We make small flying models in batches and sell them through hobby dealers. Indoor pilots ask them for a palm-sized camera quadcopter with guarded propellers, flown through video goggles, which an owner can repair at home.

1. Four rotors with shafts 80 mm apart across the diagonal. We expect to sell 5,000 a year.
2. Ready to fly with its battery plugged in, it fits a case pocket of 125 × 125 × 60 mm and weighs at most 60 g.
3. Full thrust is at least 2.5 times the weight. One charge gives 3 minutes of mixed flying.
4. It runs on the one-cell 3.8 V stick packs that dealers stock: 17 × 7 mm to 18 × 7.5 mm in section, about 64 mm long, 15 g with plug. A pack is changed without tools and stays in place in a 30 g knock.
5. The flight board mounts on the common 25.5 mm hole square.
6. It works with 2.4 GHz radios and 5.8 GHz analogue goggles out to 80 m in the open.
7. The camera looks up by 25 degrees, and the pilot can change that by at least 4 degrees either way.
8. Pilots will bump walls and chairs. A bent guard must not pull the motors or the attitude sensor out of line.
9. It starts from a flat floor. If it tips sideways there, the guard touches before a blade does.
10. An owner can replace a motor, the camera or the guard with hand tools and no soldering.
11. We mould and machine small parts and assemble by hand. We can't cut carbon fibre, and our moulds don't fill sections as thin as 0.4 mm.

The designer's answer:

## What the limits leave

Shafts 80 mm apart on the diagonal stand 56.6 mm apart along each side. That bounds the propeller. With a 1.5 mm tip gap and a flared inlet, a 41 mm propeller needs a ring 51 mm across, which leaves 5.6 mm between neighbours. A 51 mm propeller would need 61 mm rings, and they would overlap. A 31 mm one fits easily but needs about a third more induced power for the same thrust (41/31). I take 41 mm.

The design mass is 46 g. The parts as listed come to about 50 g, and the leads add about 2 g, so I check everything at 52 g, or 0.51 N. The load cases are:

- full thrust on each arm
- a bump on the guard
- a 30 g knock on the pack: 0.015 × 30 × 9.81 = 4.4 N

## Keeping bumps away from the motors

| Layout | Result |
|---|---|
| One moulded frame carries motors and rings | Polypropylene is about 47 times less stiff than aluminium, so arms of equal width must be 3.6 times as deep. Every knock on a ring also reaches a motor. |
| Plate below, propellers above | The rings sit above the plate and the pack below it, so the guard becomes two mouldings. The arms lie in the fast air. |
| Plate on top, motors hanging, propellers below | Rings and pack bay form one moulding under the plate. The arms lie in the slower inlet air. |

I choose the third. No strut joins a ring to a motor. The price is that hubs and inner blade edges hang below the rings, with the hubs ending 9.7 mm above the floor.

The arms are 4 × 1.5 mm 7075-T6. I take a thrust of 0.37 N and a 40 mm lever to the plate's centre:

- Stress: 0.37 × 40 / 1.5 mm³ = 10 MPa.
- Motor tilt: 0.37 × 40² / (2 × 71,000 × 1.125) = 0.004 rad, or 0.2 degrees.
- Bending for good: from about 500 × 1.5 / 40 = 19 N at a motor.

## One stack, turned corner forward

Set square to the craft, the 25.5 mm hole pattern would put each post 22 mm from a rotor axis. A 4.8 mm post would then stand in the blades' path. Turned by 45 degrees, the posts fall between the rings.

Four M1.6 × 14 screws hold canopy, plate, board and guard together. Silicone grommets carry the board 1.5 mm above the posts and the plate 3.5 mm above the board. They keep motor vibration from the gyroscope. Their necks, and spigots under the canopy, centre the stack. Each screw forms about 4 mm of thread in its post.

## Lift from one cell

The motors are 1102 outrunners wound for 22,000 rpm a volt, which is 0.43 mN m an ampere. There is no reducer.

| Per rotor | Needed | Given |
|---|---|---|
| Hover, about 21,700 rpm | 0.7 mN m | 1.0 mN m rated |
| Full speed, 37,000 rpm | 2 mN m | 2 mN m peak, at 5 A |

At full speed the voltage balances: 37,000/22,000 = 1.7 V, plus 5 A × 0.43 ohm = 2.15 V, makes 3.8 V. The estimated 0.37 N a rotor gives 1.48/0.51 = 2.9 times the weight. Thrust presses each propeller against its motor's cap, so a plain bore 0.01 mm tight on the 1.5 mm shaft is enough: it grips with about 50 N × 0.75 mm = 38 mN m, against 2 mN m. Two 1.5 × 4 × 1.2 mm ball bearings carry each shaft.

Four motors draw 20 A at the peak, and about 34 A for a moment as they run up. Our pack is ordered with a protection strip, which opens after 1 s over 25 A and at once over 45 A; a bare pack from a dealer has no such fuse, and a short in the craft could set it alight. So the flight board has its own 20 A fuse, soldered to the rear ear behind the plus lead's pad. It drops about 20 A × 0.002 ohm = 0.04 V at the peak, which costs some 1.4 % of the thrust: 1.46/0.51 is still 2.9. Before release it is to be tested, to outlast the run-up and to open on a short from a bare pack. It can't guard the plug and leads ahead of it, so with a bare pack a short there remains a fire risk. The buyer is to be asked whether packs without a strip can be ruled out; otherwise each needs a fuse in its own lead. The flight processor holds the lasting current to the battery plug's 15 A.

## A bay for packs that differ

A plain close-fitting bay would hold an 18 × 7.5 mm pack and let a 17 × 7 mm one rattle. A rubber strap adapts but is one more loose piece. I use a bay 18.2 mm wide at the floor, with a foam pad above the pack. A 7 mm pack squeezes the 4 mm pad by 1 mm. That gives about 145 mm² × 0.05 MPa = 7 N of pressure and, with friction near 0.5 on both faces, about 7 N of grip. Hard stops 7.6 mm above the bay's floor keep the pack from rocking into the blades.

## Camera and canopy

The canopy's face leans back 25 degrees. The camera pivots on two screws between cheeks, and its barrel meets the edge of the opening 5 degrees either way. The lens stays 1.9 mm from the front stack screw's axis, so the screw's 3 mm head passes it.

## Materials and processes

| Piece | Material | Process | What it asks of the shape |
|---|---|---|---|
| Plate | aluminium 7075-T6, black anodised | routed and drilled from 1.5 mm sheet | one set-up, 0.8 mm inside corners |
| Guard | PP | injection moulding | straight pull, parting at the rings' lips |
| Canopy | PP | injection moulding | one slide for the face, two pins for the pivots |
| Flight board | FR4, 1 mm | etched, parts on both sides | ears for the receiver, the supply leads and the video aerial |
| Cell pad | foam | die cut | plain outline |

Carbon fibre would save about 2 g on the plate, but the shop can't cut it. Whether the two mouldings repay their tools at 5,000 a year awaits the toolmaker's prices. The propellers are bought, because their tips are 0.4 mm thick. Motors, camera, radio modules, pack, fuse, grommets, plugs and screws are bought too.

## Leads and aerials

Each motor's three leads cross its arm and run through a sleeve to a plug under the board. The supply leads leave the rear ear. The camera's leads end in a plug on its back. The video transmitter sits on the guard, with 2.4 mm between its shield and the board, and its aerial runs under the left ear. The receiver sits on the right ear.

## Assembly and service

1. Press the pad into the guard and screw on the video transmitter.
2. Lay on the board with its grommets.
3. Screw the motors under the plate and lay the plate on the grommets.
4. Fit the camera to the canopy, set the canopy on and drive the four stack screws.
5. Push in the plugs.
6. Press on the propellers from below, supporting each shaft end through the hole in its pad.
7. Slide in the pack from the rear.

With the pack out, a motor comes off with three screws and a plug; its propeller is pulled and pressed onto the new one. Four stack screws free the guard, once the video plug and the aerial are loose; the video transmitter, on its two screws, and the pad then move to the new guard. The camera also needs the stack screws out, then its plug and its own two screws.

## Check against the brief

| Need | Verdict |
|---|---|
| 1. 80 mm diagonal; 5,000 a year | Spacing met: 2 × 40 mm. Output not costed; tool prices and assembly time are needed |
| 2. 125 × 125 × 60 mm, 60 g | Met: about 108 × 113 × 52 mm with the plug, 52 g |
| 3. Thrust 2.5 times weight | 2.9 by estimate, but 2.6 held level, as the rear rotors reach their limit first (2 × 0.365/0.55/0.51); to be tested |
| 3. 3 minutes | To be tested. Four fifths of 550 mAh allows a mean of 8.8 A; hover takes about 4.3 A |
| 4. Pack sizes, no tools | No tools: met. The 17 × 7 mm pack fits; the largest has only 0.2 mm to spare in width and 0.1 mm in height, so it is to be tested in moulded guards |
| 4. 30 g knock | About 7 N of grip against 4.4 N; to be tested |
| 5. 25.5 mm square | Met: holes 18.03 mm from the centre, × √2 = 25.5 mm |
| 6. Radio bands; 80 m | Bands met; the radio protocol is to be agreed with the buyer; range to be tested |
| 7. 25 degrees, 4 either way | 25 degrees met. 5 either way as drawn, but 0.04 mm on the opening's radius is worth a degree, so the range is to be tested, as is the screws' hold |
| 8. Alignment after a bump | Not shown yet. No ring touches a motor, but the guard's posts carry both plate and board. How far a bent guard tilts the sensor against the motors is to be worked out, and to be tested |
| 9. Floor start and tipping | Met: a ring touches at about 17.8 degrees (13 mm up, 40.6 mm out), a blade only beyond 19 |
| 10. Repair without soldering | Met: all three come off by screws and plugs, as above |
| 11. No carbon fibre, no 0.4 mm mouldings | No carbon fibre: met. The lead-ins thin the straps' floors to 0.52 mm at their rear edges (1 − 0.6 × 1.2/1.5, as the draft takes off the last 0.3 mm of their 1.5 mm length), and the canopy's spigots have walls of only 0.45 mm at their tips (2.7 mm across, less the 1.8 mm screw hole, halved), so the filling of both is to be tested |

Weak spots still open:

- The 0.8 mm rings are bumpers. One yields from an estimated 6.6 N, so a hard knock pushes it into the blades. The outer arcs must be thickened toward the 1.8 mm of the inner ones.
- The battery plug hangs about 3 mm behind the rear fins and can meet a wall first, so the fins must grow by 4 mm.
- The centre of mass lies an estimated 2.8 mm behind the middle, so the rear rotors carry about 55 % of the weight (0.5 + 2.8/56.6). To balance it, the pack and its stop must move about 10 mm forward (2.8 × 52/15).
- Battery and motor plugs exceed their lasting ratings for seconds at full throttle. The motor plugs also carry about 2 A a lead in hover, where 1.25 mm plugs are commonly rated at only 1 A. The heating of both kinds is to be worked out before release, and any that run too hot must give way to larger plugs.

design.py (build123d, millimetres) builds the pieces and their assembly, and ends with product, the parts list, where each made piece names the folder of its shop programs. Its other words: bodies: what moves as one, the first standing still; joins: how the copies of a body hold; joints: a tree, each at 0 in the pose drawn; holds_by: the pair that keeps a setting, or hand, or load; stops: copies that meet at the end of a range; cables: drawn only; order: each copy with the way it comes from, and how far; show: about six seconds of the product at work; comes_out: pulls right out; yearly: how many are made in a year; spec: the ratings, loads, sizes and flows of such a product; drives: what moves each axis; balances: it walks, flies, swims or balances. Part 1 of 2:

FILE: design.py
"""ACK80 pusher whoop: an 80 mm first-person-view quadcopter. The nose points to -y, the craft's left side to +x."""
import math

from build123d import *


# ---- Layout
WHEELBASE = 80
ARM_L = WHEELBASE / 2
MOTOR_XY = ARM_L / math.sqrt(2)
STACK_SQUARE = 25.5  # the whoop board standard, set corner forward
STACK_R = STACK_SQUARE / math.sqrt(2)
STACK = [(0, -STACK_R), (STACK_R, 0), (0, STACK_R), (-STACK_R, 0)]
ROTORS = {  # side, end, hand seen from above (1 anticlockwise), angle of a blade
    "front right": (-1, -1, -1, -54),
    "front left": (1, -1, 1, -15),
    "rear left": (1, 1, -1, -26),
    "rear right": (-1, 1, 1, 56),
}
DRAFT = 1

# ---- Heights above the floor
RING_Z, RING_H = 13, 4.5
RING_TOP = RING_Z + RING_H
POST_TOP = 20.5
GROMMET_LOW, BOARD_T, GROMMET_HIGH = 1.5, 1, 3.5
BOARD_Z = POST_TOP + GROMMET_LOW
BOARD_TOP = BOARD_Z + BOARD_T
PLATE_Z, PLATE_T = BOARD_TOP + GROMMET_HIGH, 1.5
PLATE_TOP = PLATE_Z + PLATE_T
NECK_D, NECK_H, NECK_PLAY = 3, 0.7, 0.1  # the stack's pilots: the grommets' necks enter posts and plate, the canopy's spigots the plate

# ---- Plate
ARM_W, CROSS_BAR_W, SPINE_W, STRUT_W, LUG_R = 4, 3, 2.6, 1.6, 2.3
HOOK_L, HOOK_W, HOOK_Y = 11, 1.6, -15.2
PAD_EDGE = [(-5.5, ARM_W / 2, 7.5), (-1.85, 5.65, 2.1), (1.7, 2.95, 5), (8, 0, 2)]  # along the arm from the shaft, across, corner radius
PAD_HOLE_D, MOTOR_PCD, M14_CLEAR, M16_CLEAR = 3.7, 6.6, 1.5, 1.8
INSIDE_R, OUTSIDE_R = 0.8, 0.4

# ---- Guard
THROAT_R, MOUTH_R, RING_WALL, LIP_R, LIP_H = 22, 24.7, 0.8, 25.5, 0.5
RING_BELLY = 0.5  # how far the bell mouth bulges from a cone
LINK_AT, LINK_BOW, LINK_HALF, LINK_T, LINK_H = 40.3, 2.2, 11, 1, 3.5
FIN_X, FIN_END, FIN_T = 24.5, 56.3, 1.5
WEB_T, WEB_L, OUTER_WEB_AT, POST_WEB_T = 1.2, 18, 23, 2.4
POST_D, PILOT_D, PILOT_DEEP, LEAD_IN = 4.8, 1.3, 5.6, 0.3
CRADLE_W, CRADLE_L, CRADLE_FLOOR, CRADLE_WALL, CRADLE_R, STRAP_W = 18.2, 21, 1, 1.4, 0.4, 4  # a bay for stick cells up to 18 x 7.5
FLARE, FLARE_L = 0.6, 1.5  # the lead-in at the rear edge of each strap
ROOF_Z, ROOF_T, RIM_T, PAD_SQUEEZE = 11, 1, 0.9, 0.6  # the roof between the straps carries the pad, squeezed into a rim
HEADROOM_Z, BUMPER_W, BUMPER_T, BUMPER_R = 8.6, 10, 2, 0.6  # rim, keel and bumpers end at this height and keep the cell from the blades
KEEL_T, KEEL_FLAT, KEEL_NOSE, KEEL_NOSE_Z = 1.4, 23.6, 29.6, 10.5  # the keel carries the cell's front stop
STOP_W, STOP_T, STOP_Z = 4.4, 1.2, 4
STAY_W, STAY_L = 2.4, 5
BELT_WALL, BELT_REACH = 1.8, 49  # the rings are thicker underneath between the links
VIDEO_SCREW_X, VIDEO_BOSS_D, VIDEO_PILOT_D, VIDEO_PILOT_DEEP, VIDEO_SCREW_L = 4.5, 3.2, 1.15, 4.7, 4

# ---- Canopy, measured from the plate's top
TILT, TILT_RANGE = 25, 5
FACE_Y, FACE_Z, FACE_T = -10.8, 13, 1.4
FACE = Plane((0, FACE_Y, FACE_Z)).rotated((90 - TILT, 0, 0))  # x across, y up the face, z along the lens
FACE_EDGE = [(6.3, 8.3, 1), (7.6, 3.4, 20), (12.8, -6.6, 0.7), (7.5, -6.4, 8), (2, -8.4, 2.5), (1.5, -15, 0)]  # across, up, corner radius
LENS_UP, OPENING_D = -0.3, 9.62  # the camera's barrel meets the opening's edge at both ends of the tilt
MOUTH_D, MOUTH_DROP = 11.8, 0.7  # the opening flares downward, so that a level slide draws out of it
HOOD_R, HOOD_PEAK, HOOD_H, HOOD_LAND = 7.9, 8.4, 2.2, 0.55
BEAD, BEAD_W, BEAD_RIDGE, BEAD_H = [(5.7, 7.3), (7.4, 2.1), (11.4, -5.6)], 1.3, 0.4, 0.45  # along each side of the face
CROWN = [(-7.2, 0, 6.3, 20.45), (-4.6, 0, 6.2, 21.8), (-1.4, 0, 5.4, 22), (1.9, 0, 4.7, 20.7), (5.2, 0, 4.2, 17.5),
         (9.4, 0, 3.5, 11.5), (13.2, 0, 2.9, 5.6), (16.3, 0, 2.5, 1.1)]  # y, middle x, half width, top
CROWN_UNDER = [(-4.2, 20.1), (-1.5, 20.2), (1, 19.1), (3.8, 16.4), (8.1, 10.2), (12, 4.2), (14.7, 0)]  # y, z
CROWN_SPRING = 7.5  # where the crown's underside leaves the face
LEG = [(-13, 10.6, 1.3, 9.6), (-11.3, 11.9, 1.3, 8.4), (-9.4, 13.5, 1.3, 6.3), (-7.3, 15.1, 1.3, 4.5), (-4.7, 16.7, 1.3, 2.9), (-1.4, 17.8, 1.2, 1.4)]
LEG_UNDER, LEG_SPRING = [(-9.4, 3.7), (-6.5, 1.5), (-3.2, 0)], -6.2
CREST = [(-5.8, 2.7, 2.3, 20.9), (-3.6, 2.5, 0.7, 23.7), (3, 1.1, 0.4, 19.5)]  # y, half width at the root, at the ridge, top
BAND_DEEP, SHOULDER_R = 5, 0.8
FOOT_R, FOOT_T = 2.3, 1.8
TAIL_W, TAIL_PAD_L, TAIL_PAD_H, TAIL_HOLE_D, TAIL_HOLES = 5.4, 4, 2.8, 1.4, (24, 29)
CHEEK_X, CHEEK_T, CHEEK_R, PIVOT_BACK = 5.2, 1, 2.1, 3.6  # the camera's pivot: 2 mm of screw in holes that are 2.5 deep as sold
PIVOT = FACE.from_local_coords((0, LENS_UP, -PIVOT_BACK))

# ---- Propeller, a catalogue size, measured from the hub's seat on the motor
PROP_D, BLADES, HUB_D, HUB_H, HUB_WALL = 41, 3, 8.4, 6.5, 0.7
BOSS_D, BORE_D, BORE_DEEP = 3.4, 1.49, 5.6  # a plain bore, 0.01 tight on the 1.5 mm shaft: 13 MPa in the boss and 50 N to pull it off
BLADE = [  # radius, leading edge y and z, trailing edge y and z, thickness
    (3, 1.4, -0.6, -1.9, -5, 0.8), (6, 3, -0.6, -1.8, -5.1, 0.75), (9, 4.4, -0.6, -1.9, -4.9, 0.65), (12, 5, -0.7, -2.2, -4.6, 0.6),
    (15, 4.3, -0.9, -3.3, -3.8, 0.5), (18, 2.1, -1.2, -4.9, -2.9, 0.45), (21, -0.2, -1.4, -6.4, -2.2, 0.4)]
AEROFOIL = [(0, 0), (0.05, 0.6), (0.15, 0.9), (0.35, 1), (0.65, 0.75), (1, 0.25)]  # share of the chord, share of the thickness
CAMBER, TIP_CORNER_Y, TIP_CORNER_R = 0.05, -5.6, 0.3

# ---- Flight board
BOARD_HALF, EAR_W, EAR_END, EAR_CHAMFER = 15.35, 9, 28.7, 1.3
GROMMET_D, GROMMET_WAIST = 6.4, 3
MOTOR_SOCKET_AT = (11.5, 5.6)  # along the arm, toward the side ear
VIDEO_SOCKET_AT = (10.1, -4.7)
MOTOR_PLUG = dict(poles=3, pitch=1.25, width=5.5, back=1.05, front=4.45, high=3.5, wire=0.8)  # 1.25 mm wire-to-board
VIDEO_PLUG = dict(poles=4, pitch=1, width=6, back=-0.35, front=4.6, high=2.9, wire=0.6)  # JST SH, side entry
CAMERA_PLUG = dict(poles=3, pitch=1, width=5, back=0, front=4.25, high=2.9, wire=0.6)  # JST SH, top entry, on the camera's back
SOCKET_WALL, PLUG_IN, PLUG_OUT, PLUG_GRIP = 0.5, 2.8, 1.6, 0.02
SUPPLY_PADS = {"plus": (2.1, 26.2), "minus": (-2.1, 26.2)}
FUSE, FUSE_AT = (1.6, 3.2, 0.8), (2.1, 23.5)  # size 1206, between the plus pad and the rear grommet
CAMERA_PADS = {"black": (6.6, -2), "red": (8.1, -2), "white": (9.6, -2)}
RECEIVER, RECEIVER_X = (5.2, 9, 3.4), -24.2
BAND_X, BAND_W, BAND_T, AERIAL_D, AERIAL_Y = 22.8, 1.6, 0.5, 0.9, -2.6
VIDEO_BOARD, VIDEO_CAN = (14, 26, 0.8), (10, 8, 1.3)

# ---- Motor 1102, measured down from its mounting face
SHAFT_D, SHAFT_L, SHAFT_PROUD, PROP_SEAT = 1.5, 15, 0.9, 10.3
BASE_T, BASE_LOBE_D, BASE_HUB_D, TUBE_D, TUBE_END = 1.6, 2.7, 5.6, 4.8, 7
BEARING_D, BEARING_W, BEARING_SEATS, BALL_D = 4, 1.2, (0.9, 5.8), 0.6  # size 681X
TERMINAL_D, TERMINAL_AT, TERMINAL_T, TAB_END, TAB_W = 8.2, 2.1, 0.5, 8, 4
SLOTS, STATOR_D, STATOR_AT, STATOR_H, YOKE_D, TOOTH_W, SHOE_T, SHOE_ARC = 9, 11, 4.5, 2.4, 6, 1, 0.5, 33
COIL_END, COIL_LAYERS = 0.9, [(3.1, 2), (3.7, 2.45), (4.3, 2.85)]  # radius at which a layer starts, its width
COIL_LAYER_T = 0.62
POLES, AIR_GAP, MAGNET_T, MAGNET_H, MAGNET_ARC = 12, 0.2, 0.8, 2.7, 24
BELL_D, BELL_AT, BELL_H = 14.2, 4.3, 4
CAP_T, CAP_BOSS_D, CAP_WINDOWS, CAP_WINDOW_D = 0.6, 3.6, 6, 2.8
CLIP_AT, CLIP_T, CLIP_D, GROOVE_D, WASHER_T, WASHER_D = 0.4, 0.25, 2.8, 1.1, 0.25, 2.3
TAPE = (3.6, 7, 0.15)
SLEEVE_ENDS, SLEEVE_PITCH, SLEEVE_T = [(21.6, 4.7, 22.4), (23.4, 3.8, 24.9)], 0.85, 0.3  # heat-shrink round the three leads: along the arm, across it, z

# ---- Camera, measured along the lens from the canopy's face
LENS_D, LENS_FRONT, LENS_BACK, GLASS_D, LENS_THREAD, LENS_PITCH, LENS_THREAD_END = 9.2, 3.6, 0.8, 4.2, 8, 0.5, -2.3  # an M8 x 0.5 lens
BEZEL_D, BEZEL_STEP = 5.8, 0.25
HOLDER_W, HOLDER_FRONT, HOLDER_BACK, CHAMBER_D, SENSOR_BOARD = 9.8, -2, -6, 5.4, (9.8, 12, 0.8)
CAMERA_SOCKET_UP = -3.6

# ---- Cell, plug and screws
CELL, CELL_FRONT, CELL_EDGE_R, CELL_END_R = (17, 61, 7), -27, 1.5, 1.2
CELL_PAD, CELL_PAD_R = (14.5, 11.5, 4), 3
CELL_HEAD = (14, 3, 4.4)  # the protection strip, taped over the cell's tabs
PLUG_BODY, PLUG_PITCH, LEAD_D = (5.6, 3.8, 11), 2, 1.8  # a 2 mm solid-pin plug on 20 AWG silicone wire
CELL_PLUG_L, CELL_PLUG_IN = 4, 4
PLUG_POLES = {"plus": PLUG_PITCH / 2, "minus": -PLUG_PITCH / 2}  # the same in both halves
PLUG = Plane((9, 56.7, 39.5), x_dir=(0.83, 0.3, 0.47), z_dir=(0.49, 0, -0.87))  # where the plug hangs on its leads
M14, M14_PITCH, M14_L, M14_HEAD_D, M14_HEAD_H = 1.4, 0.3, 3, 2.5, 0.8
M16, M16_PITCH, M16_L, M16_HEAD_D, M16_HEAD_H, M16_KEY = 1.6, 0.35, 14, 3, 1.6, 1.5

UP = (Align.CENTER, Align.CENTER, Align.MIN)
DOWN = (Align.CENTER, Align.CENTER, Align.MAX)


def polar(r, degrees):
    return r * math.cos(math.radians(degrees)), r * math.sin(math.radians(degrees))


def on_arm(side, end, along, across):
    """The place along an arm and across it, toward the nearer side ear."""
    return side * (along + across) / math.sqrt(2), end * (along - across) / math.sqrt(2)


def rounded(corners):
    """A polygon through (x, y, corner radius)."""
    turn = sum(a[0] * b[1] - a[1] * b[0] for a, b in zip(corners, corners[1:] + corners[:1]))
    with BuildSketch() as shape:
        with BuildLine():
            Polyline(*[c[:2] for c in corners[:: 1 if turn > 0 else -1]], close=True)
        make_face()
        for x, y, r in corners:
            if r:
                fillet(shape.vertices().sort_by_distance((x, y, 0))[0], r)
    return shape.sketch


def both_sides(half):
    """A symmetric outline from its right half."""
    return half + [(-x, *rest) for x, *rest in reversed(half) if x]


def turned(profile):
    """A solid of revolution about z from (radius, z) corners."""
    with BuildPart() as part:
        with BuildSketch(Plane.XZ):
            with BuildLine():
                Polyline(*profile, close=True)
            make_face()
        revolve(axis=Axis.Z)
    return part.part


def sector(inner, outer, arc):
    """A piece of a ring, centred on +x."""
    with BuildSketch() as shape:
        Circle(outer)
        Circle(inner, mode=Mode.SUBTRACT)
        Polygon((0, 0), polar(2 * outer, -arc / 2), polar(2 * outer, arc / 2), align=None, mode=Mode.INTERSECT)
    return shape.sketch


# ---------------------------------------------------------------- Plate
MOTOR_HOLES = [polar(MOTOR_PCD / 2, 120 * k) for k in range(3)]


def arm_outline():
    half = [(ARM_L + along, across, r) for along, across, r in PAD_EDGE]
    return rounded([(0, ARM_W / 2, 0), *half, *[(x, -y, r) for x, y, r in half[-2::-1]], (0, -ARM_W / 2, 0)])


def make_plate():
    arm, strut_edge = arm_outline(), STACK_R + LUG_R * math.sqrt(2)
    strut_inner = strut_edge - STRUT_W * math.sqrt(2)
    struts = rounded(both_sides([(0, strut_edge, LUG_R), (strut_edge / 2, strut_edge / 2, 0), (strut_inner / 2, strut_inner / 2, 0),
                                 (strut_inner - STACK_R + LUG_R, STACK_R - LUG_R, 0)]))
    with BuildPart() as plate:
        with BuildSketch() as outline:
            with PolarLocations(0, 4, start_angle=45):
                add(arm)
            Rectangle(2 * STACK_R, CROSS_BAR_W)
            with Locations((0, -STACK_R / 2)):
                Rectangle(SPINE_W, STACK_R)
            with Locations((0, HOOK_Y)):
                Rectangle(HOOK_L, HOOK_W)
            with Locations(STACK[0], STACK[1], STACK[3]):
                Circle(LUG_R)
            with Locations(STACK[0]):
                Rectangle(2 * LUG_R, STACK_R + HOOK_Y, align=(Align.CENTER, Align.MIN))
            add(struts)
            hook_ends = [v for v in outline.vertices() if abs(abs(v.X) - HOOK_L / 2) < 0.01 and abs(v.Y - HOOK_Y) < HOOK_W]
            fillet(hook_ends, OUTSIDE_R)
            fillet([v for v in outline.vertices() if is_corner(v, outline.edges())], INSIDE_R)
        extrude(amount=PLATE_T)
        with Locations(*STACK):
            Hole(NECK_D / 2)
        with PolarLocations(ARM_L, 4, start_angle=45):
            Hole(PAD_HOLE_D / 2)
            with Locations(*MOTOR_HOLES):
                Hole(M14_CLEAR / 2)
    return plate.part


def is_corner(vertex, edges):
    """Whether two edges meet at an angle there."""
    ways = [e.tangent_at(t) for e in edges for t in (0, 1) if (e.position_at(t) - Vector(vertex)).length < 1e-4]
    return abs(ways[0].dot(ways[1])) < 0.999


# ---------------------------------------------------------------- Guard
MOTOR_PLACES = [(side * MOTOR_XY, end * MOTOR_XY) for side, end, *_ in ROTORS.values()]
STRAP_Y, ROOF_L = (CRADLE_L - STRAP_W) / 2, CRADLE_L - 2 * STRAP_W
LEAN = math.tan(math.radians(DRAFT))
BAY_TOP_W = CRADLE_W + 2 * (RING_TOP - CRADLE_FLOOR) * LEAN


def bell_mouth(low_r, high_r, top, lip):
    """The solid inside a bell mouth that opens upward, with an upright lip."""
    with BuildPart() as part:
        with BuildSketch(Plane.XZ):
            with BuildLine():
                ThreePointArc((low_r, RING_Z), ((low_r + high_r) / 2 - RING_BELLY, (RING_Z + top - lip) / 2), (high_r, top - lip))
                Polyline(*[(high_r, top - lip)] * bool(lip), (high_r, top), (0, top), (0, RING_Z), (low_r, RING_Z))
            make_face()
        revolve(axis=Axis.Z)
    return part.part


def ring_bore():
    return bell_mouth(THROAT_R, MOUTH_R, RING_TOP, 0)


def bay_section(y, floor, wider=0):
    """The room between the cradle's walls at y, down to that floor."""
    half = BAY_TOP_W / 2 + wider
    return Plane.XZ.offset(-y) * rounded(both_sides([(half - (RING_TOP - floor) * LEAN, floor, CRADLE_R), (half, RING_TOP, 0)]))


def cradle_room():
    """The room over the roof and inside the two straps, which flare toward the rear."""
    with BuildPart() as room:
        extrude(bay_section(0, ROOF_Z + ROOF_T, FLARE), amount=ROOF_L / 2, both=True)
        for rear in (STRAP_W / 2 + STRAP_Y, STRAP_W / 2 - STRAP_Y):
            loft([bay_section(rear - STRAP_W, CRADLE_FLOOR), bay_section(rear - FLARE_L, CRADLE_FLOOR), bay_section(rear, CRADLE_FLOOR - FLARE, FLARE)], ruled=True)
    return room.part


def bumper():
    """A round-soled rib under a post's web."""
    with BuildPart() as rib:
        with BuildSketch(Plane.XY.offset(RING_Z)):
            Rectangle(BUMPER_W, BUMPER_T)
        extrude(amount=HEADROOM_Z - RING_Z, taper=DRAFT)
        fillet(rib.faces().sort_by(Axis.Z)[0].edges(), BUMPER_R)
    return rib.part


def keel_blank():
    """The keel from the front post to the stop at the cell's nose, up to the rings' lips."""
    stop_y = CELL_FRONT + (RING_TOP - CRADLE_FLOOR - CELL[2] + CELL_END_R) * LEAN
    with BuildPart() as keel:
        with BuildSketch(Plane.XY.offset(RING_TOP)):
            with Locations((0, -KEEL_NOSE)):
                Rectangle(KEEL_T, KEEL_NOSE - STACK_R, align=(Align.CENTER, Align.MIN))
        extrude(amount=HEADROOM_Z - RING_TOP, taper=DRAFT)
        with BuildSketch(Plane.XY.offset(RING_TOP)):
            with Locations((0, stop_y)):
                Rectangle(KEEL_T, KEEL_NOSE + stop_y, align=(Align.CENTER, Align.MAX))
                Rectangle(STOP_W, STOP_T + 2 * (RING_TOP - STOP_Z) * LEAN, align=(Align.CENTER, Align.MAX))
        extrude(amount=STOP_Z - RING_TOP, taper=DRAFT)
    return keel.part


def over_keel():
    """The wedge by which the keel's back falls toward its nose."""
    with BuildPart() as wedge:
        with BuildSketch(Plane.YZ):
            Polygon((-KEEL_FLAT, RING_TOP), (-KEEL_NOSE, RING_TOP), (-KEEL_NOSE, KEEL_NOSE_Z), align=None)
        extrude(amount=STOP_W / 2, both=True)
    return wedge.part


def belts():
    """The thicker inner arcs of the rings."""
    thick = bell_mouth(THROAT_R + BELT_WALL, LIP_R, RING_TOP, LIP_H)
    with BuildPart() as arcs:
        with Locations(*MOTOR_PLACES):
            add(thick)
        with BuildSketch(Plane.XY.offset(RING_TOP)):
            RegularPolygon(BELT_REACH, 4)
        extrude(amount=-RING_H, taper=10 * DRAFT, mode=Mode.INTERSECT)
    return arcs.part


def make_guard():
    ring, bore = bell_mouth(THROAT_R + RING_WALL, LIP_R, RING_TOP, LIP_H), ring_bore()
    top, roof_top, cradle_out = Plane.XY.offset(RING_TOP), ROOF_Z + ROOF_T, BAY_TOP_W + 2 * CRADLE_WALL
    with BuildSketch() as link:
        with BuildLine():
            for edge in (LINK_AT - LINK_T / 2, LINK_AT + LINK_T / 2):
                ThreePointArc((edge + LINK_BOW, -LINK_HALF), (edge, 0), (edge + LINK_BOW, LINK_HALF))
            for y in (-LINK_HALF, LINK_HALF):
                Line((LINK_AT + LINK_BOW - LINK_T / 2, y), (LINK_AT + LINK_BOW + LINK_T / 2, y))
        make_face()
    with BuildPart() as guard:
        # Keel with the cell's front stop
        add(keel_blank())
        add(over_keel(), mode=Mode.SUBTRACT)
        # Cradle: two rails with the roof between them, two straps, and a stay to each ring
        with BuildSketch(top):
            Rectangle(cradle_out, CRADLE_L)
        extrude(amount=ROOF_Z - RING_TOP, taper=DRAFT)
        with BuildSketch(top):
            with Locations((0, STRAP_Y), (0, -STRAP_Y)):
                Rectangle(cradle_out, STRAP_W)
        extrude(amount=-RING_TOP, taper=DRAFT)
        with BuildSketch(top):
            with PolarLocations(ARM_L - THROAT_R - STAY_L / 2, 4, start_angle=45):
                Rectangle(STAY_L, STAY_W)
        extrude(amount=-LINK_H, taper=DRAFT)
        add(cradle_room(), mode=Mode.SUBTRACT)
        # Rim round the cell's pad
        with BuildSketch(Plane.XY.offset(ROOF_Z)):
            for more, mode in ((2 * RIM_T - PAD_SQUEEZE, Mode.ADD), (-PAD_SQUEEZE, Mode.SUBTRACT)):
                RectangleRounded(CELL_PAD[0] + more, CELL_PAD[1] + more, CELL_PAD_R + more / 2, mode=mode)
        extrude(amount=HEADROOM_Z - ROOF_Z)
        # Cross bar with the video transmitter's bosses
        with BuildSketch(Plane.XY.offset(roof_top)):
            Rectangle(cradle_out - CRADLE_WALL / 2, WEB_T)
        extrude(amount=RING_TOP - roof_top, taper=DRAFT)
        with BuildSketch(Plane.XY.offset(roof_top)):
            with GridLocations(2 * VIDEO_SCREW_X, 0, 2, 1):
                Circle(VIDEO_BOSS_D / 2)
        extrude(amount=RING_TOP - roof_top, taper=DRAFT)
        # Rings, the links and webs between them, and the rear fins
        with Locations(*MOTOR_PLACES):
            add(ring)
        add(belts())
        with BuildSketch(top):
            with PolarLocations(0, 4):
                add(link.sketch)
            with PolarLocations(OUTER_WEB_AT, 4):
                Rectangle(WEB_T, WEB_L)
            with Locations((FIN_X, FIN_END), (-FIN_X, FIN_END)):
                Rectangle(FIN_T, FIN_END - MOTOR_XY - THROAT_R + RING_WALL, align=(Align.CENTER, Align.MAX))
        extrude(amount=-LINK_H, taper=DRAFT)
        with BuildSketch(top):
            with PolarLocations(STACK_R, 4):
                Rectangle(POST_WEB_T, WEB_L)
        extrude(amount=-RING_H, taper=DRAFT)
        with Locations(*MOTOR_PLACES):
            add(bore, mode=Mode.SUBTRACT)
        # Bumpers over the cell's two ends
        with Locations(STACK[0], STACK[2]):
            add(bumper())
        # Posts, each with a seat for a grommet's neck over its pilot hole
        with BuildSketch(top) as posts:
            with Locations(*STACK):
                Circle(POST_D / 2)
        extrude(posts.sketch, amount=POST_TOP - RING_TOP, taper=DRAFT)
        extrude(posts.sketch, amount=-RING_H, taper=DRAFT)
        with Locations(*[(x, y, POST_TOP) for x, y in STACK]):
            add(pilot(NECK_D, NECK_H), mode=Mode.SUBTRACT)
            with Locations((0, 0, -NECK_H)):
                add(pilot(PILOT_D, PILOT_DEEP - NECK_H, DRAFT / 2), mode=Mode.SUBTRACT)
        with Locations((VIDEO_SCREW_X, 0, RING_TOP), (-VIDEO_SCREW_X, 0, RING_TOP)):
            add(pilot(VIDEO_PILOT_D, VIDEO_PILOT_DEEP), mode=Mode.SUBTRACT)
    return guard.part


def pilot(d, deep, draft=0):
    """A blind hole down from z = 0, with a lead-in; d is its diameter halfway down."""
    lean = deep / 2 * math.tan(math.radians(draft))
    return turned([(0, 0), (d / 2 + LEAD_IN * 2 / 3, 0), (d / 2 + lean, -LEAD_IN), (d / 2 - lean, -deep), (0, -deep)])


# ---------------------------------------------------------------- Canopy
def behind_face(up):
    """The y and z of the face's back at that height up the face."""
    p = FACE.from_local_coords((0, up, -FACE_T))
    return p.Y, p.Z


def arch(spring, under):
    """The room under a band that leaves the face's back at spring and falls along under to the plate."""
    foot = behind_face((FACE_T * math.sin(math.radians(TILT)) - FACE_Z) / math.cos(math.radians(TILT)))
    with BuildPart() as room:
        with BuildSketch(Plane.YZ):
            with BuildLine():
                Spline(behind_face(spring), *under)
                Polyline(under[-1], foot, behind_face(spring))
            make_face()
        extrude(amount=STACK_R + 2 * FOOT_R, both=True)
    return room.part


def band(rows):
    """A smooth band with round shoulders along y, through rows of y, middle x, half width and top."""
    sections = []
    for y, x, half, top in rows:
        low = half + BAND_DEEP * math.tan(math.radians(2 * DRAFT))
        corners = [(x + low, top - BAND_DEEP, 0), (x + half, top, SHOULDER_R), (x - half, top, SHOULDER_R), (x - low, top - BAND_DEEP, 0)]
        sections.append(Plane.XZ.offset(-y) * rounded(corners))
    with BuildPart() as part:
        loft(sections)
    return part.part


def hood():
    """The six-sided hood round the lens, pointed at the brow."""
    angles = range(30, 390, 60)
    root = [polar(HOOD_PEAK if a == 90 else HOOD_R, a) for a in angles]
    rim = [Edge.make_circle(MOUTH_D / 2 + HOOD_LAND, Plane((0, -MOUTH_DROP, HOOD_H)), a, a + 60) for a in angles]
    return Solid.make_loft([Wire.make_polygon(root), Wire(rim)], ruled=True).moved(FACE.location * Pos(0, LENS_UP))


def bead():
    """The raised edge on the left of the face."""
    with BuildPart() as rib:
        for out, width in ((0, BEAD_W), (BEAD_H, BEAD_RIDGE)):
            with BuildSketch(FACE.offset(out)):
                SlotArc(Edge.make_three_point_arc(*BEAD), width)
        loft(ruled=True)
    return rib.part


def lens_opening():
    with BuildPart() as opening:
        for out, up, size in ((-FACE_T, LENS_UP, OPENING_D), (HOOD_H, LENS_UP - MOUTH_DROP, MOUTH_D)):
            with BuildSketch(FACE.offset(out)):
                with Locations((0, up)):
                    Circle(size / 2)
        loft()
    return opening.part


def cheek():
    """The wall behind the face that the camera's left screw clamps; it runs up into the crown."""
    top, lean = CROWN[0][3], math.tan(math.radians(DRAFT / 2))
    front, low, rise = behind_face(LENS_UP - CHEEK_R - 1), PIVOT.Z - CHEEK_R, top - PIVOT.Z
    side = rounded([(front[0] - 1, low, 0), (PIVOT.Y + CHEEK_R, low, CHEEK_R), (PIVOT.Y + CHEEK_R + 4 * lean * rise, top, 0), (front[0] - 1, top, 0)])
    with BuildPart() as wall:
        extrude(Plane.YZ * side, amount=2 * CHEEK_X, dir=(1, 0, 0))
        with BuildSketch(Plane.XZ):
            Polygon((CHEEK_X + lean * rise, top - 2 * rise), (CHEEK_X + CHEEK_T - lean * rise, top - 2 * rise),
                    (CHEEK_X + CHEEK_T + lean * rise, top), (CHEEK_X - lean * rise, top), align=None)
        extrude(amount=STACK_R, both=True, mode=Mode.INTERSECT)
        add(arch(CROWN_SPRING, CROWN_UNDER), mode=Mode.INTERSECT)
    return wall.part


def make_canopy():
    back = FACE.offset(-FACE_T)
    with BuildPart() as crown:
        add(band(CROWN))
        loft([Plane.XZ.offset(-y) * rounded(both_sides([(root, top - BAND_DEEP, 0), (ridge, top, 0)])) for y, root, ridge, top in CREST], ruled=True)
        add(arch(CROWN_SPRING, CROWN_UNDER), mode=Mode.SUBTRACT)
    with BuildPart() as side:
        add(band(LEG))
        add(arch(LEG_SPRING, LEG_UNDER), mode=Mode.SUBTRACT)
        split(bisect_by=back, keep=Keep.BOTTOM)
        split(bisect_by=Plane.XY, keep=Keep.TOP)
        with BuildSketch():
            with Locations(STACK[1]):
                Circle(FOOT_R)
        extrude(amount=FOOT_T, taper=2 * DRAFT)
    with BuildPart() as nose:
        with BuildSketch():
            with Locations((0, -STACK_R + FOOT_R)):
                SlotCenterToCenter(2 * FOOT_R, 2 * FOOT_R, rotation=90)
        extrude(amount=FOOT_T, taper=2 * DRAFT)
        split(bisect_by=back, keep=Keep.TOP)
    tail_start, tail_end = CROWN_UNDER[-1][0], TAIL_HOLES[-1] + TAIL_W / 2
    tail = rounded(both_sides([(TAIL_W / 2, tail_end, TAIL_PAD_L / 2), (TAIL_W / 2, tail_start, 0)]))
    with BuildPart() as canopy:
        extrude(back * rounded(both_sides(FACE_EDGE)), amount=FACE_T, dir=FACE.z_dir)
        add([hood(), crown.part, bead(), bead().mirror(Plane.YZ)])
        split(bisect_by=Plane.XY, keep=Keep.TOP)
        add([nose.part, side.part, side.part.mirror(Plane.YZ), cheek(), cheek().mirror(Plane.YZ)])
        # Tail with two eyes for an aerial or a tie
        extrude(tail, amount=FOOT_T, taper=2 * DRAFT)
        with BuildSketch(Plane.XY.offset(FOOT_T)):
            with Locations(*[(0, y) for y in TAIL_HOLES]):
                RectangleRounded(TAIL_W - 0.6, TAIL_PAD_L, TAIL_PAD_L / 2 - 0.3)
        extrude(amount=TAIL_PAD_H - FOOT_T)
        chamfer(canopy.faces().filter_by(Axis.Z).filter_by_position(Axis.Z, TAIL_PAD_H, TAIL_PAD_H).edges(), LEAD_IN)
        with Locations(*[(0, y) for y in TAIL_HOLES]):
            Cylinder(TAIL_HOLE_D / 2, TAIL_PAD_H, align=UP, mode=Mode.SUBTRACT)
        # Spigots under the feet, and the stack screws' holes and seats
        with Locations(*STACK):
            Cone(NECK_D / 2 - 1.5 * NECK_PLAY, (NECK_D - NECK_PLAY) / 2, NECK_H, align=DOWN)
            Cylinder(M16_CLEAR / 2, 2 * FOOT_T, mode=Mode.SUBTRACT)
        with Locations(Plane.XY.offset(FOOT_T)):
            with Locations(*STACK[1:]):
                Cone(M16_HEAD_D / 2 + 0.1, M16_HEAD_D / 2 + 0.2, M16_HEAD_H, align=UP, mode=Mode.SUBTRACT)
        # Lens opening and pivot holes
        add(lens_opening(), mode=Mode.SUBTRACT)
        with Locations(PIVOT):
            Cylinder(M14_CLEAR / 2, 2 * (CHEEK_X + 2 * CHEEK_T), rotation=(0, 90, 0), mode=Mode.SUBTRACT)
    return canopy.part


# ---------------------------------------------------------------- Propellers, bought
def blade_section(x, lead_y, lead_z, trail_y, trail_z, thick):
    """A cambered aerofoil with a round nose."""
    lead, chord = Vector(x, lead_y, lead_z), Vector(0, trail_y - lead_y, trail_z - lead_z)
    up = Vector(0, chord.Z, -chord.Y).normalized()
    top, under = ([lead + chord * share + up * (4 * CAMBER * chord.length * share * (1 - share) + side * fullness * thick / 2) for share, fullness in AEROFOIL] for side in (1, -1))
    return Face(Wire([Edge.make_spline(top[::-1] + under[1:]), Edge.make_line(under[-1], top[-1])]))


def hub_room():
    """The ring-shaped hollow between the hub's wall and its boss, open toward the motor."""
    deep = HUB_H - HUB_WALL
    lean = deep * math.tan(math.radians(DRAFT))
    return turned([(BOSS_D / 2, 0), (HUB_D / 2 - HUB_WALL, 0), (HUB_D / 2 - HUB_WALL - lean, 0.4 - deep), (HUB_D / 2 - HUB_WALL - lean - 0.4, -deep), (BOSS_D / 2 + lean, -deep)])


def make_propeller_ccw():
    with BuildPart() as blade:
        loft([blade_section(*row) for row in BLADE])
        with BuildSketch() as disc:
            Circle(PROP_D / 2)
            with Locations((0, TIP_CORNER_Y)):
                Rectangle(PROP_D, PROP_D, align=(Align.MIN, Align.MIN), mode=Mode.INTERSECT)
            fillet(disc.vertices().group_by(Axis.Y)[0].sort_by(Axis.X)[-1], TIP_CORNER_R)
        extrude(amount=-2 * HUB_H, mode=Mode.INTERSECT)
    with BuildPart() as propeller:
        Cylinder(HUB_D / 2, HUB_H, align=DOWN, rotation=(0, 0, 60))
        chamfer(propeller.edges().filter_by(GeomType.CIRCLE).sort_by(Axis.Z)[0], LEAD_IN * 1.5)
        with PolarLocations(0, BLADES):
            add(blade.part)
        add([hub_room(), pilot(BORE_D, BORE_DEEP)], mode=Mode.SUBTRACT)
    return propeller.part


def make_propeller_cw():
    with BuildPart() as propeller:
        add(make_propeller_ccw())
        mirror(about=Plane.XZ, mode=Mode.REPLACE)
    return propeller.part


# ---------------------------------------------------------------- Flight board and cell pad
def make_flight_board():
    with BuildPart() as board:
        with BuildSketch() as outline:
            Rectangle(2 * BOARD_HALF, 2 * BOARD_HALF, rotation=45)
            for turn in (0, 90):
                Rectangle(2 * EAR_END, EAR_W, rotation=turn)
            fillet([v for v in outline.vertices() if Vector(v).length < EAR_END], 1)
            chamfer([v for v in outline.vertices() if Vector(v).length > EAR_END], EAR_CHAMFER)
        extrude(amount=BOARD_T)
        with Locations(*STACK):
            Hole(GROMMET_WAIST / 2)
    return board.part


def make_cell_pad():
    with BuildPart() as pad:
        with BuildSketch():
            RectangleRounded(*CELL_PAD[:2], CELL_PAD_R)
        extrude(amount=CELL_PAD[2])
    return pad.part


# ---------------------------------------------------------------- Motor, bought as a unit
MAGNET_R = STATOR_D / 2 + AIR_GAP
BELL_BORE = 2 * (MAGNET_R + MAGNET_T)


def make_motor_base():
    step, low_seat = BEARING_D / 2 - 0.4, BEARING_SEATS[1]
    with BuildPart() as base:
        with BuildSketch():
            Circle(BASE_HUB_D / 2)
            with Locations(*MOTOR_HOLES):
                Circle(BASE_LOBE_D / 2)
        extrude(amount=-BASE_T)
        with Locations((0, 0, -BASE_T)):
            Cylinder(TUBE_D / 2 + 0.15, STATOR_AT - BASE_T, align=DOWN)
        Cylinder(TUBE_D / 2, TUBE_END, align=DOWN)
        add(turned([(0, 0), (BEARING_D / 2, 0), (BEARING_D / 2, -BEARING_SEATS[0] - BEARING_W), (step, -BEARING_SEATS[0] - BEARING_W), (step, -low_seat),
                    (BEARING_D / 2, -low_seat), (BEARING_D / 2, -TUBE_END), (0, -TUBE_END)]), mode=Mode.SUBTRACT)
        with Locations(*MOTOR_HOLES):
            Cylinder(M14 / 2, BASE_T, align=DOWN, mode=Mode.SUBTRACT)
    return base.part


def make_motor_terminal_board():
    with BuildPart() as board:
        with BuildSketch(Plane.XY.offset(-TERMINAL_AT)):
            Circle(TERMINAL_D / 2)
            RectangleRounded(TAB_END, TAB_W, 0.6, align=(Align.MAX, Align.CENTER))
            Circle(TUBE_D / 2 + 0.15, mode=Mode.SUBTRACT)
        extrude(amount=-TERMINAL_T)
    return board.part


def make_motor_stator():
    shoe = sector(STATOR_D / 2 - SHOE_T, STATOR_D / 2, SHOE_ARC)
    with BuildPart() as stator:
        with BuildSketch(Plane.XY.offset(-STATOR_AT)):
            Circle(YOKE_D / 2)
            with PolarLocations(0, SLOTS):
                Rectangle((STATOR_D - SHOE_T) / 2, TOOTH_W, align=(Align.MIN, Align.CENTER))
                add(shoe)
            Circle(TUBE_D / 2, mode=Mode.SUBTRACT)
        extrude(amount=-STATOR_H)
    return stator.part


def make_motor_winding():
    middle = -STATOR_AT - STATOR_H / 2
    with BuildPart() as coil:
        for start, width in COIL_LAYERS:
            with BuildSketch(Plane.YZ.offset(start)):
                with Locations((0, middle)):
                    RectangleRounded(width, STATOR_H + 2 * COIL_END - 0.3 * (start != COIL_LAYERS[1][0]), COIL_END)
                    Rectangle(TOOTH_W, STATOR_H, mode=Mode.SUBTRACT)
            extrude(amount=COIL_LAYER_T)
    with BuildPart() as winding:
        with PolarLocations(0, SLOTS):
            add(coil.part)
        with BuildSketch(Plane.XY.offset(0.1 - STATOR_AT)):  # the wires that join the coils in three phases
            Circle(YOKE_D / 2 + 0.4)
            Circle(YOKE_D / 2 - 0.2, mode=Mode.SUBTRACT)
        extrude(amount=COIL_END / 2)
    return winding.part


def make_motor_bearing_outer():
    race = (BEARING_D + SHAFT_D) / 4
    with BuildPart() as ring:
        Cylinder(BEARING_D / 2, BEARING_W, align=DOWN)
        Hole(race + BALL_D / 2 - 0.05)
        with Locations((0, 0, -BEARING_W / 2)):
            with PolarLocations(race, 7):
                Sphere(BALL_D / 2, rotation=(0, 0, 180))
    return ring.part


def make_motor_bearing_inner():
    with BuildPart() as ring:
        Cylinder((BEARING_D + SHAFT_D) / 4 - BALL_D / 2 - 0.01, BEARING_W, align=DOWN)
        Hole(SHAFT_D / 2)
    return ring.part


def make_motor_magnet():
    shape = sector(MAGNET_R, MAGNET_R + MAGNET_T, MAGNET_ARC)
    with BuildPart() as magnet:
        extrude(Plane.XY.offset((MAGNET_H - STATOR_H) / 2 - STATOR_AT) * shape, amount=MAGNET_H, dir=(0, 0, -1))
    return magnet.part


def make_motor_flux_ring():
    with BuildPart() as ring:
        with Locations((0, 0, -BELL_AT)):
            Cylinder(BELL_D / 2, BELL_H, align=DOWN)
            Hole(BELL_BORE / 2)
        chamfer(ring.edges().filter_by(GeomType.CIRCLE).group_by(SortBy.RADIUS)[-1], 0.15)
    return ring.part


def make_motor_cap():
    rim, boss, inner = -BELL_AT - BELL_H, CAP_BOSS_D / 2, BELL_BORE / 2
    with BuildPart() as cap:
        add(turned([(SHAFT_D / 2, -TUBE_END), (WASHER_D / 2, -TUBE_END), (boss, rim), (boss + 1, rim - CAP_T), (inner - CAP_T, rim), (inner - CAP_T, rim + CAP_T), (inner, rim + CAP_T),
                    (inner, rim), (BELL_D / 2 - 0.2, rim), (inner, rim - CAP_T), (boss + 1, rim - 2 * CAP_T), (boss, rim - 2.5 * CAP_T), (boss, -PROP_SEAT), (SHAFT_D / 2, -PROP_SEAT)]))
        with PolarLocations((boss + inner) / 2, CAP_WINDOWS):
            Hole(CAP_WINDOW_D / 2)
    return cap.part


def make_motor_shaft():
    r, groove = SHAFT_D / 2, GROOVE_D / 2
    with BuildPart() as shaft:
        add(turned([(0, SHAFT_PROUD), (r - 0.1, SHAFT_PROUD), (r, SHAFT_PROUD - 0.1), (r, -CLIP_AT), (groove, -CLIP_AT), (groove, -CLIP_AT - CLIP_T), (r, -CLIP_AT - CLIP_T),
                    (r, LEAD_IN - SHAFT_L), (r - 0.15, -SHAFT_L), (0, -SHAFT_L)]))
    return shaft.part


def make_motor_washer():
    with BuildPart() as washer:
        with Locations((0, 0, -CLIP_AT - CLIP_T)):
            Cylinder(WASHER_D / 2, WASHER_T, align=DOWN)
            Hole(SHAFT_D / 2)
    return washer.part


def make_motor_clip():
    with BuildPart() as clip:
        with BuildSketch(Plane.XY.offset(-CLIP_AT)):
            Circle(CLIP_D / 2)
            Circle(GROOVE_D / 2, mode=Mode.SUBTRACT)
            Rectangle(CLIP_D, GROOVE_D * 0.8, align=(Align.MIN, Align.CENTER), mode=Mode.SUBTRACT)
        extrude(amount=-CLIP_T)
    return clip.part


def make_lead_sleeve():
    bore = MOTOR_PLUG["wire"] + 0.1
    with BuildPart() as sleeve:
        with BuildSketch():
            SlotCenterToCenter(2 * SLEEVE_PITCH, bore + 2 * SLEEVE_T)
            SlotCenterToCenter(2 * SLEEVE_PITCH, bore, mode=Mode.SUBTRACT)
        extrude(amount=math.dist(*SLEEVE_ENDS))
    return sleeve.part


def make_tape():
    with BuildPart() as tape:
        with Locations((TAPE[0] / 2 - TAB_END - 0.3, 0, -TERMINAL_AT - TERMINAL_T)):
            Box(*TAPE, align=DOWN)
    return tape.part


# ---------------------------------------------------------------- Camera, bought as a unit
def make_camera_lens():
    r, glass, chamber = LENS_D / 2, GLASS_D / 2, CHAMBER_D / 2
    with BuildPart() as lens:
        add(turned([(glass, LENS_FRONT - 1.2), (glass, LENS_FRONT - 0.5), (BEZEL_D / 2, LENS_FRONT - 0.5), (BEZEL_D / 2, LENS_FRONT - 0.5 + BEZEL_STEP),
                    (r - 0.7, LENS_FRONT - 0.2), (r - 0.6, LENS_FRONT), (r - 0.2, LENS_FRONT), (r, LENS_FRONT - 0.2), (r, LENS_BACK),
                    (LENS_THREAD / 2, LENS_BACK), (LENS_THREAD / 2, LENS_THREAD_END), (chamber - 0.2, LENS_THREAD_END), (chamber - 0.2, HOLDER_BACK + 1.8), (0, HOLDER_BACK + 1.8), (0, LENS_FRONT - 1.2)]))
    return lens.part


def make_camera_glass():
    with BuildPart() as glass:
        with BuildSketch(Plane.XZ):
            with BuildLine():
                Polyline((0, LENS_FRONT + 0.1), (0, LENS_FRONT - 1.2), (GLASS_D / 2, LENS_FRONT - 1.2), (GLASS_D / 2, LENS_FRONT - 0.5))
                TangentArc((0, LENS_FRONT + 0.1), (GLASS_D / 2, LENS_FRONT - 0.5), tangent=(1, 0))
            make_face()
        revolve(axis=Axis.Z)
    return glass.part


def make_camera_holder():
    with BuildPart() as holder:
        with BuildSketch(Plane.XY.offset(HOLDER_BACK)):
            RectangleRounded(HOLDER_W, HOLDER_W, 1)
        extrude(amount=HOLDER_FRONT - HOLDER_BACK)
        with Locations((0, 0, LENS_BACK)):
            Cylinder(LENS_D / 2, LENS_BACK - HOLDER_FRONT, align=DOWN)
        with Locations((0, 0, -PIVOT_BACK)):
            Cylinder(M14, 2 * CHEEK_X, rotation=(0, 90, 0))
            Cylinder(M14 / 2, 2 * CHEEK_X, rotation=(0, 90, 0), mode=Mode.SUBTRACT)
        with Locations((0, 0, LENS_BACK)):
            CounterBoreHole(CHAMBER_D / 2, LENS_THREAD / 2, LENS_BACK - LENS_THREAD_END)
    return holder.part


def make_camera_board():
    with BuildPart() as board:
        with BuildSketch(Plane.XY.offset(HOLDER_BACK)):
            RectangleRounded(*SENSOR_BOARD[:2], 1)
        extrude(amount=-SENSOR_BOARD[2])
        with Locations((0, 0, HOLDER_BACK)):  # image sensor
            Box(3.6, 3.2, 0.6, align=UP)
        with Locations((0, 1.5, HOLDER_BACK - SENSOR_BOARD[2])):  # video processor
            Box(5, 5, 0.7, align=DOWN)
    return board.part


# ---------------------------------------------------------------- Other bought parts
def pan_head_screw(length):
    """M1.4 with a cross recess."""
    with BuildPart() as screw:
        Cylinder(M14_HEAD_D / 2, M14_HEAD_H, align=UP)
        fillet(screw.edges().filter_by(GeomType.CIRCLE).sort_by(Axis.Z)[-1], M14_HEAD_H / 2)
        Cylinder(M14 / 2, length, align=DOWN)
        with BuildSketch(Plane.XY.offset(M14_HEAD_H)):
            for turn in (0, 90):
                Rectangle(1.5, 0.4, rotation=turn)
        extrude(amount=-0.55, mode=Mode.SUBTRACT)
    return screw.part


def make_small_screw():
    return pan_head_screw(M14_L)


def make_transmitter_screw():
    return pan_head_screw(VIDEO_SCREW_L)


def make_stack_screw():
    """M1.6 x 14 with a domed socket head."""
    with BuildPart() as screw:
        Cylinder(M16_HEAD_D / 2, M16_HEAD_H, align=UP)
        fillet(screw.edges().filter_by(GeomType.CIRCLE).sort_by(Axis.Z)[-1], 0.6)
        Cylinder(M16 / 2, M16_L, align=DOWN)
        chamfer(screw.edges().filter_by(GeomType.CIRCLE).sort_by(Axis.Z)[0], 0.2)
        with BuildSketch(Plane.XY.offset(M16_HEAD_H)):
            RegularPolygon(M16_KEY / 2, 6, major_radius=False)
        extrude(amount=-1, mode=Mode.SUBTRACT)
    return screw.part


def make_grommet():
    """As it sits under the stack screw, squeezed by an eighth; the board's underside is at z = 0."""
    bore, waist, r, top = M16 / 2 + 0.05, GROMMET_WAIST / 2, GROMMET_D / 2, BOARD_T + GROMMET_HIGH
    neck = (NECK_D - NECK_PLAY) / 2
    section = rounded([(bore, -GROMMET_LOW - NECK_H, 0), (neck, -GROMMET_LOW - NECK_H, LEAD_IN), (neck, -GROMMET_LOW, 0), (r - 0.5, -GROMMET_LOW, 0.6), (r - 0.5, 0, 0.4), (waist, 0, 0),
                       (waist, BOARD_T, 0), (r, BOARD_T, 0.9), (r, top - 0.9, 1.2), (LUG_R - 0.2, top, 0), (neck, top, 0), (neck, top + NECK_H, LEAD_IN), (bore, top + NECK_H, 0)])
    with BuildPart() as grommet:
        revolve(Plane.XZ * section, axis=Axis.Z)
    return grommet.part


def pole_places(poles):
    """In pitches from the middle of the row."""
    return [k - (poles - 1) / 2 for k in range(poles)]


def socket(poles, pitch, width, back, front, high, wire):
    """A keyed socket that lies on z = 0 with the middle of its pins at the origin and its mouth toward +x."""
    with BuildPart() as part:
        with Locations((-back, 0)):
            Box(back + front, width, high, align=(Align.MIN, Align.CENTER, Align.MIN))
        with Locations((front, 0, high / 2)):
            Box(PLUG_IN, width - 2 * SOCKET_WALL, high - 2 * SOCKET_WALL, align=(Align.MAX, Align.CENTER, Align.CENTER), mode=Mode.SUBTRACT)
        with Locations((front, 0, high)):
            Box(PLUG_IN, pitch, SOCKET_WALL, align=(Align.MAX, Align.CENTER, Align.MAX), mode=Mode.SUBTRACT)
    return part.part


def plug(poles, pitch, width, back, front, high, wire):
    """The plug as it sits in that socket."""
    with BuildPart() as part:
        with Locations((front, 0, high / 2)):
            Box(PLUG_IN, width - 2 * SOCKET_WALL + PLUG_GRIP, high - 2 * SOCKET_WALL + PLUG_GRIP, align=(Align.MAX, Align.CENTER, Align.CENTER))
            chamfer(part.faces().sort_by(Axis.X)[0].edges(), LEAD_IN)
            Box(PLUG_OUT, width - 0.4, high - 0.6, align=(Align.MIN, Align.CENTER, Align.CENTER))
        with Locations((front, 0, high - 0.3)):  # key
            Box(PLUG_IN - 0.5, pitch - 0.2, SOCKET_WALL, align=(Align.MAX, Align.CENTER, Align.MAX))
        with Locations(*[(front + PLUG_OUT, k * pitch, high / 2) for k in pole_places(poles)]):
            Cylinder(wire / 2 + 0.05, 2, rotation=(0, 90, 0), mode=Mode.SUBTRACT)
    return part.part


def make_motor_socket():
    return socket(**MOTOR_PLUG)


def make_motor_plug():
    return plug(**MOTOR_PLUG)


def make_video_socket():
    return socket(**VIDEO_PLUG)


def make_video_plug():
    return plug(**VIDEO_PLUG)


def make_camera_socket():
    return socket(**CAMERA_PLUG)


def make_camera_plug():
    return plug(**CAMERA_PLUG)


def make_receiver():
    with BuildPart() as receiver:
        Box(*RECEIVER, align=UP)
        fillet(receiver.edges().filter_by(Axis.Z), 0.6)
        chamfer(receiver.faces().sort_by(Axis.Z)[-1].edges(), 0.4)
    return receiver.part


def make_fuse():
    with BuildPart() as fuse:
        Box(*FUSE, align=UP)
    return fuse.part


def make_video_transmitter():
    with BuildPart() as module:
        with BuildSketch():
            RectangleRounded(*VIDEO_BOARD[:2], 1.5)
        extrude(amount=VIDEO_BOARD[2])
        with Locations((0, VIDEO_CAN[1] - 0.5, VIDEO_BOARD[2])):  # shield over the radio
            Box(*VIDEO_CAN, align=UP)
        with Locations((2.5, -6, VIDEO_BOARD[2])):  # amplifier
            Box(4, 4, 0.9, align=UP)
        with GridLocations(2 * VIDEO_SCREW_X, 0, 2, 1):
            Hole(M14_CLEAR / 2)
    return module.part

def make_aerial_band():
    """Stretched round the left ear and the aerial under it."""
    half, sag = EAR_W / 2 - PLUG_GRIP, -AERIAL_D - 0.1
    inside = [(half, 0), (half, BOARD_T), (-half, BOARD_T), (-half, 0), (AERIAL_Y - AERIAL_D / 2, sag), (AERIAL_Y + AERIAL_D / 2, sag)]
    with BuildPart() as ring:
        with BuildSketch(Plane.YZ):
            Polygon(*inside, align=None)
            offset(amount=BAND_T)
            Polygon(*inside, align=None, mode=Mode.SUBTRACT)
        extrude(amount=BAND_W / 2, both=True)
    return ring.part


def make_cell():
    with BuildPart() as cell:
        Box(*CELL, align=(Align.CENTER, Align.MIN, Align.MIN))
        fillet(cell.edges().filter_by(Axis.Y), CELL_EDGE_R)
        fillet(cell.faces().filter_by(Axis.Y).edges(), CELL_END_R)
        with Locations((0, CELL[1], CELL[2] / 2)):
            Box(*CELL_HEAD, align=(Align.CENTER, Align.MIN, Align.CENTER))
    return cell.part


def plug_nose(grip):
    """The keyed section in which the two halves of the battery plug meet."""
    half_w, half_h = PLUG_BODY[0] / 2 - 0.6 + grip, PLUG_BODY[1] / 2 - 0.6 + grip
    return rounded(both_sides([(half_w, -half_h, 0.2), (half_w, half_h, 1.2)]))


def make_lead_plug():
    width, high, length = PLUG_BODY
    with BuildPart() as part:
        with BuildSketch():
            RectangleRounded(width - 0.6, high - 0.6, 0.6)
        extrude(amount=length)
        with BuildSketch(Plane.XY.offset(length)):
            RectangleRounded(width, high, 0.6)
        extrude(amount=-CELL_PLUG_IN - 1)
        extrude(Plane.XY.offset(length) * plug_nose(0), amount=CELL_PLUG_IN, dir=(0, 0, -1), mode=Mode.SUBTRACT)
        with GridLocations(PLUG_PITCH, 0, 2, 1):
            Cylinder(LEAD_D / 2 + 0.05, 2, align=UP, mode=Mode.SUBTRACT)
    return part.part


def make_cell_plug():
    width, high, length = PLUG_BODY
    with BuildPart() as part:
        extrude(Plane.XY.offset(length) * plug_nose(PLUG_GRIP / 2), amount=CELL_PLUG_IN, dir=(0, 0, -1))
        with BuildSketch(Plane.XY.offset(length)):
            RectangleRounded(width, high, 0.6)
        extrude(amount=CELL_PLUG_L)
        with BuildSketch(Plane.XY.offset(length + CELL_PLUG_L)):  # finger ridge
            RectangleRounded(width + 1.2, high + 0.4, 0.6)
        extrude(amount=-0.9)
        with Locations((0, 0, length + CELL_PLUG_L)):
            with GridLocations(PLUG_PITCH, 0, 2, 1):
                Cylinder(LEAD_D / 2 + 0.05, 2, align=DOWN, mode=Mode.SUBTRACT)
    return part.part


# ---------------------------------------------------------------- Places
def heading(side, end):
    return math.degrees(math.atan2(end, side))


def sleeve_place(side, end):
    low, high = (Vector(*on_arm(side, end, along, across), z) for along, across, z in SLEEVE_ENDS)
    return Plane(low, x_dir=(high - low).cross(Vector(0, 0, side * end)), z_dir=high - low).location


MOTORS = [Location((side * MOTOR_XY, end * MOTOR_XY, PLATE_Z), heading(side, end)) for side, end, *_ in ROTORS.values()]
PROPELLERS = {hand: [Location((side * MOTOR_XY, end * MOTOR_XY, PLATE_Z - PROP_SEAT), angle) for side, end, h, angle in ROTORS.values() if h == hand] for hand in (1, -1)}
MOTOR_SOCKETS = [Location((*on_arm(side, end, *MOTOR_SOCKET_AT), BOARD_Z), heading(side, end)) * Rot(180, 0, 0) for side, end, *_ in ROTORS.values()]
VIDEO_SOCKET = Location((*on_arm(-1, -1, *VIDEO_SOCKET_AT), BOARD_TOP), heading(-1, -1))
CAMERA = Pos(0, 0, PLATE_TOP) * FACE.location * Pos(0, LENS_UP)
CAMERA_SOCKET = CAMERA * Plane((0, CAMERA_SOCKET_UP + CAMERA_PLUG["high"] / 2, HOLDER_BACK - SENSOR_BOARD[2]), x_dir=(0, 0, -1), z_dir=(0, -1, 0)).location
PIVOT_AT = PIVOT + (0, 0, PLATE_TOP)

if __name__ == "__main__":
    base, terminal, stator, winding = make_motor_base(), make_motor_terminal_board(), make_motor_stator(), make_motor_winding()
    outer_ring, inner_ring, magnet, flux_ring = make_motor_bearing_outer(), make_motor_bearing_inner(), make_motor_magnet(), make_motor_flux_ring()
    cap, shaft, washer, clip = make_motor_cap(), make_motor_shaft(), make_motor_washer(), make_motor_clip()
    ccw, cw, small_screw, stack_screw, grommet = make_propeller_ccw(), make_propeller_cw(), make_small_screw(), make_stack_screw(), make_grommet()
    motor_socket, motor_plug, sleeve, transmitter_screw = make_motor_socket(), make_motor_plug(), make_lead_sleeve(), make_transmitter_screw()
    assembly = Compound(children=[
        Location() * make_guard(),  # Guard-1
        Pos(0, 0, BOARD_Z) * make_flight_board(),  # Flight board-1
        Pos(0, 0, PLATE_Z) * make_plate(),  # Plate-1
        Pos(0, 0, PLATE_TOP) * make_canopy(),  # Canopy-1
        *[Pos(x, y, BOARD_Z) * grommet for x, y in STACK],  # Grommet
        *[Pos(x, y, PLATE_TOP + FOOT_T) * stack_screw for x, y in STACK],  # Stack screw
        *[m * base for m in MOTORS],  # Motor base
        *[m * terminal for m in MOTORS],  # Motor terminal board
        *[m * stator for m in MOTORS],  # Motor stator
        *[m * winding for m in MOTORS],  # Motor winding
        *[m * Pos(0, 0, -seat) * outer_ring for m in MOTORS for seat in BEARING_SEATS],  # Motor bearing outer ring
        *[m * Pos(0, 0, -seat) * inner_ring for m in MOTORS for seat in BEARING_SEATS],  # Motor bearing inner ring
        *[m * shaft for m in MOTORS],  # Motor shaft
        *[m * washer for m in MOTORS],  # Motor washer
        *[m * clip for m in MOTORS],  # Motor clip
        *[m * cap for m in MOTORS],  # Motor cap
        *[m * flux_ring for m in MOTORS],  # Motor flux ring
        *[m * Rot(0, 0, 360 / POLES * k) * magnet for m in MOTORS for k in range(POLES)],  # Motor magnet
        *[m * Pos(x, y, PLATE_T) * small_screw for m in MOTORS for x, y in MOTOR_HOLES],  # Motor screw
        MOTORS[2] * make_tape(),  # Tape-1
        *[place * ccw for place in PROPELLERS[1]],  # Propeller CCW
        *[place * cw for place in PROPELLERS[-1]],  # Propeller CW
        *[place * motor_socket for place in MOTOR_SOCKETS],  # Motor socket
        *[place * motor_plug for place in MOTOR_SOCKETS],  # Motor plug
        *[sleeve_place(side, end) * sleeve for side, end, *_ in ROTORS.values()],  # Lead sleeve
        VIDEO_SOCKET * make_video_socket(),  # Video socket-1
        VIDEO_SOCKET * make_video_plug(),  # Video plug-1
        Pos(0, 0, RING_TOP) * make_video_transmitter(),  # Video transmitter-1
        *[Pos(side * VIDEO_SCREW_X, 0, RING_TOP + VIDEO_BOARD[2]) * transmitter_screw for side in (1, -1)],  # Transmitter screw
        Pos(RECEIVER_X, 0, BOARD_TOP) * make_receiver(),  # Receiver-1
        Pos(*FUSE_AT, BOARD_TOP) * make_fuse(),  # Fuse-1
        Pos(BAND_X, 0, BOARD_Z) * make_aerial_band(),  # Aerial band-1
        CAMERA * make_camera_holder(),  # Camera holder-1
        CAMERA * make_camera_lens(),  # Camera lens-1
        CAMERA * make_camera_glass(),  # Camera glass-1
        CAMERA * make_camera_board(),  # Camera board-1
        CAMERA_SOCKET * make_camera_socket(),  # Camera socket-1
        CAMERA_SOCKET * make_camera_plug(),  # Camera plug-1
        *[Pos(PIVOT_AT) * Rot(0, 90 * side, 0) * Pos(0, 0, CHEEK_X + CHEEK_T) * small_screw for side in (1, -1)],  # Camera screw
        Pos(0, CELL_FRONT, CRADLE_FLOOR) * make_cell(),  # Cell-1
        Pos(0, 0, ROOF_Z - CELL_PAD[2]) * make_cell_pad(),  # Cell pad-1
        PLUG.location * make_lead_plug(),  # Lead plug-1
        PLUG.location * make_cell_plug(),  # Cell plug-1
    ])


# ---------------------------------------------------------------- Wiring
WIRE_COLOURS = {"black": "#26282c plastic", "white": "#eceeee plastic", "red": "#c8323c plastic", "blue": "#3f72c4 plastic", "purple": "#8a80c0 plastic", "grey": "#707478 plastic"}
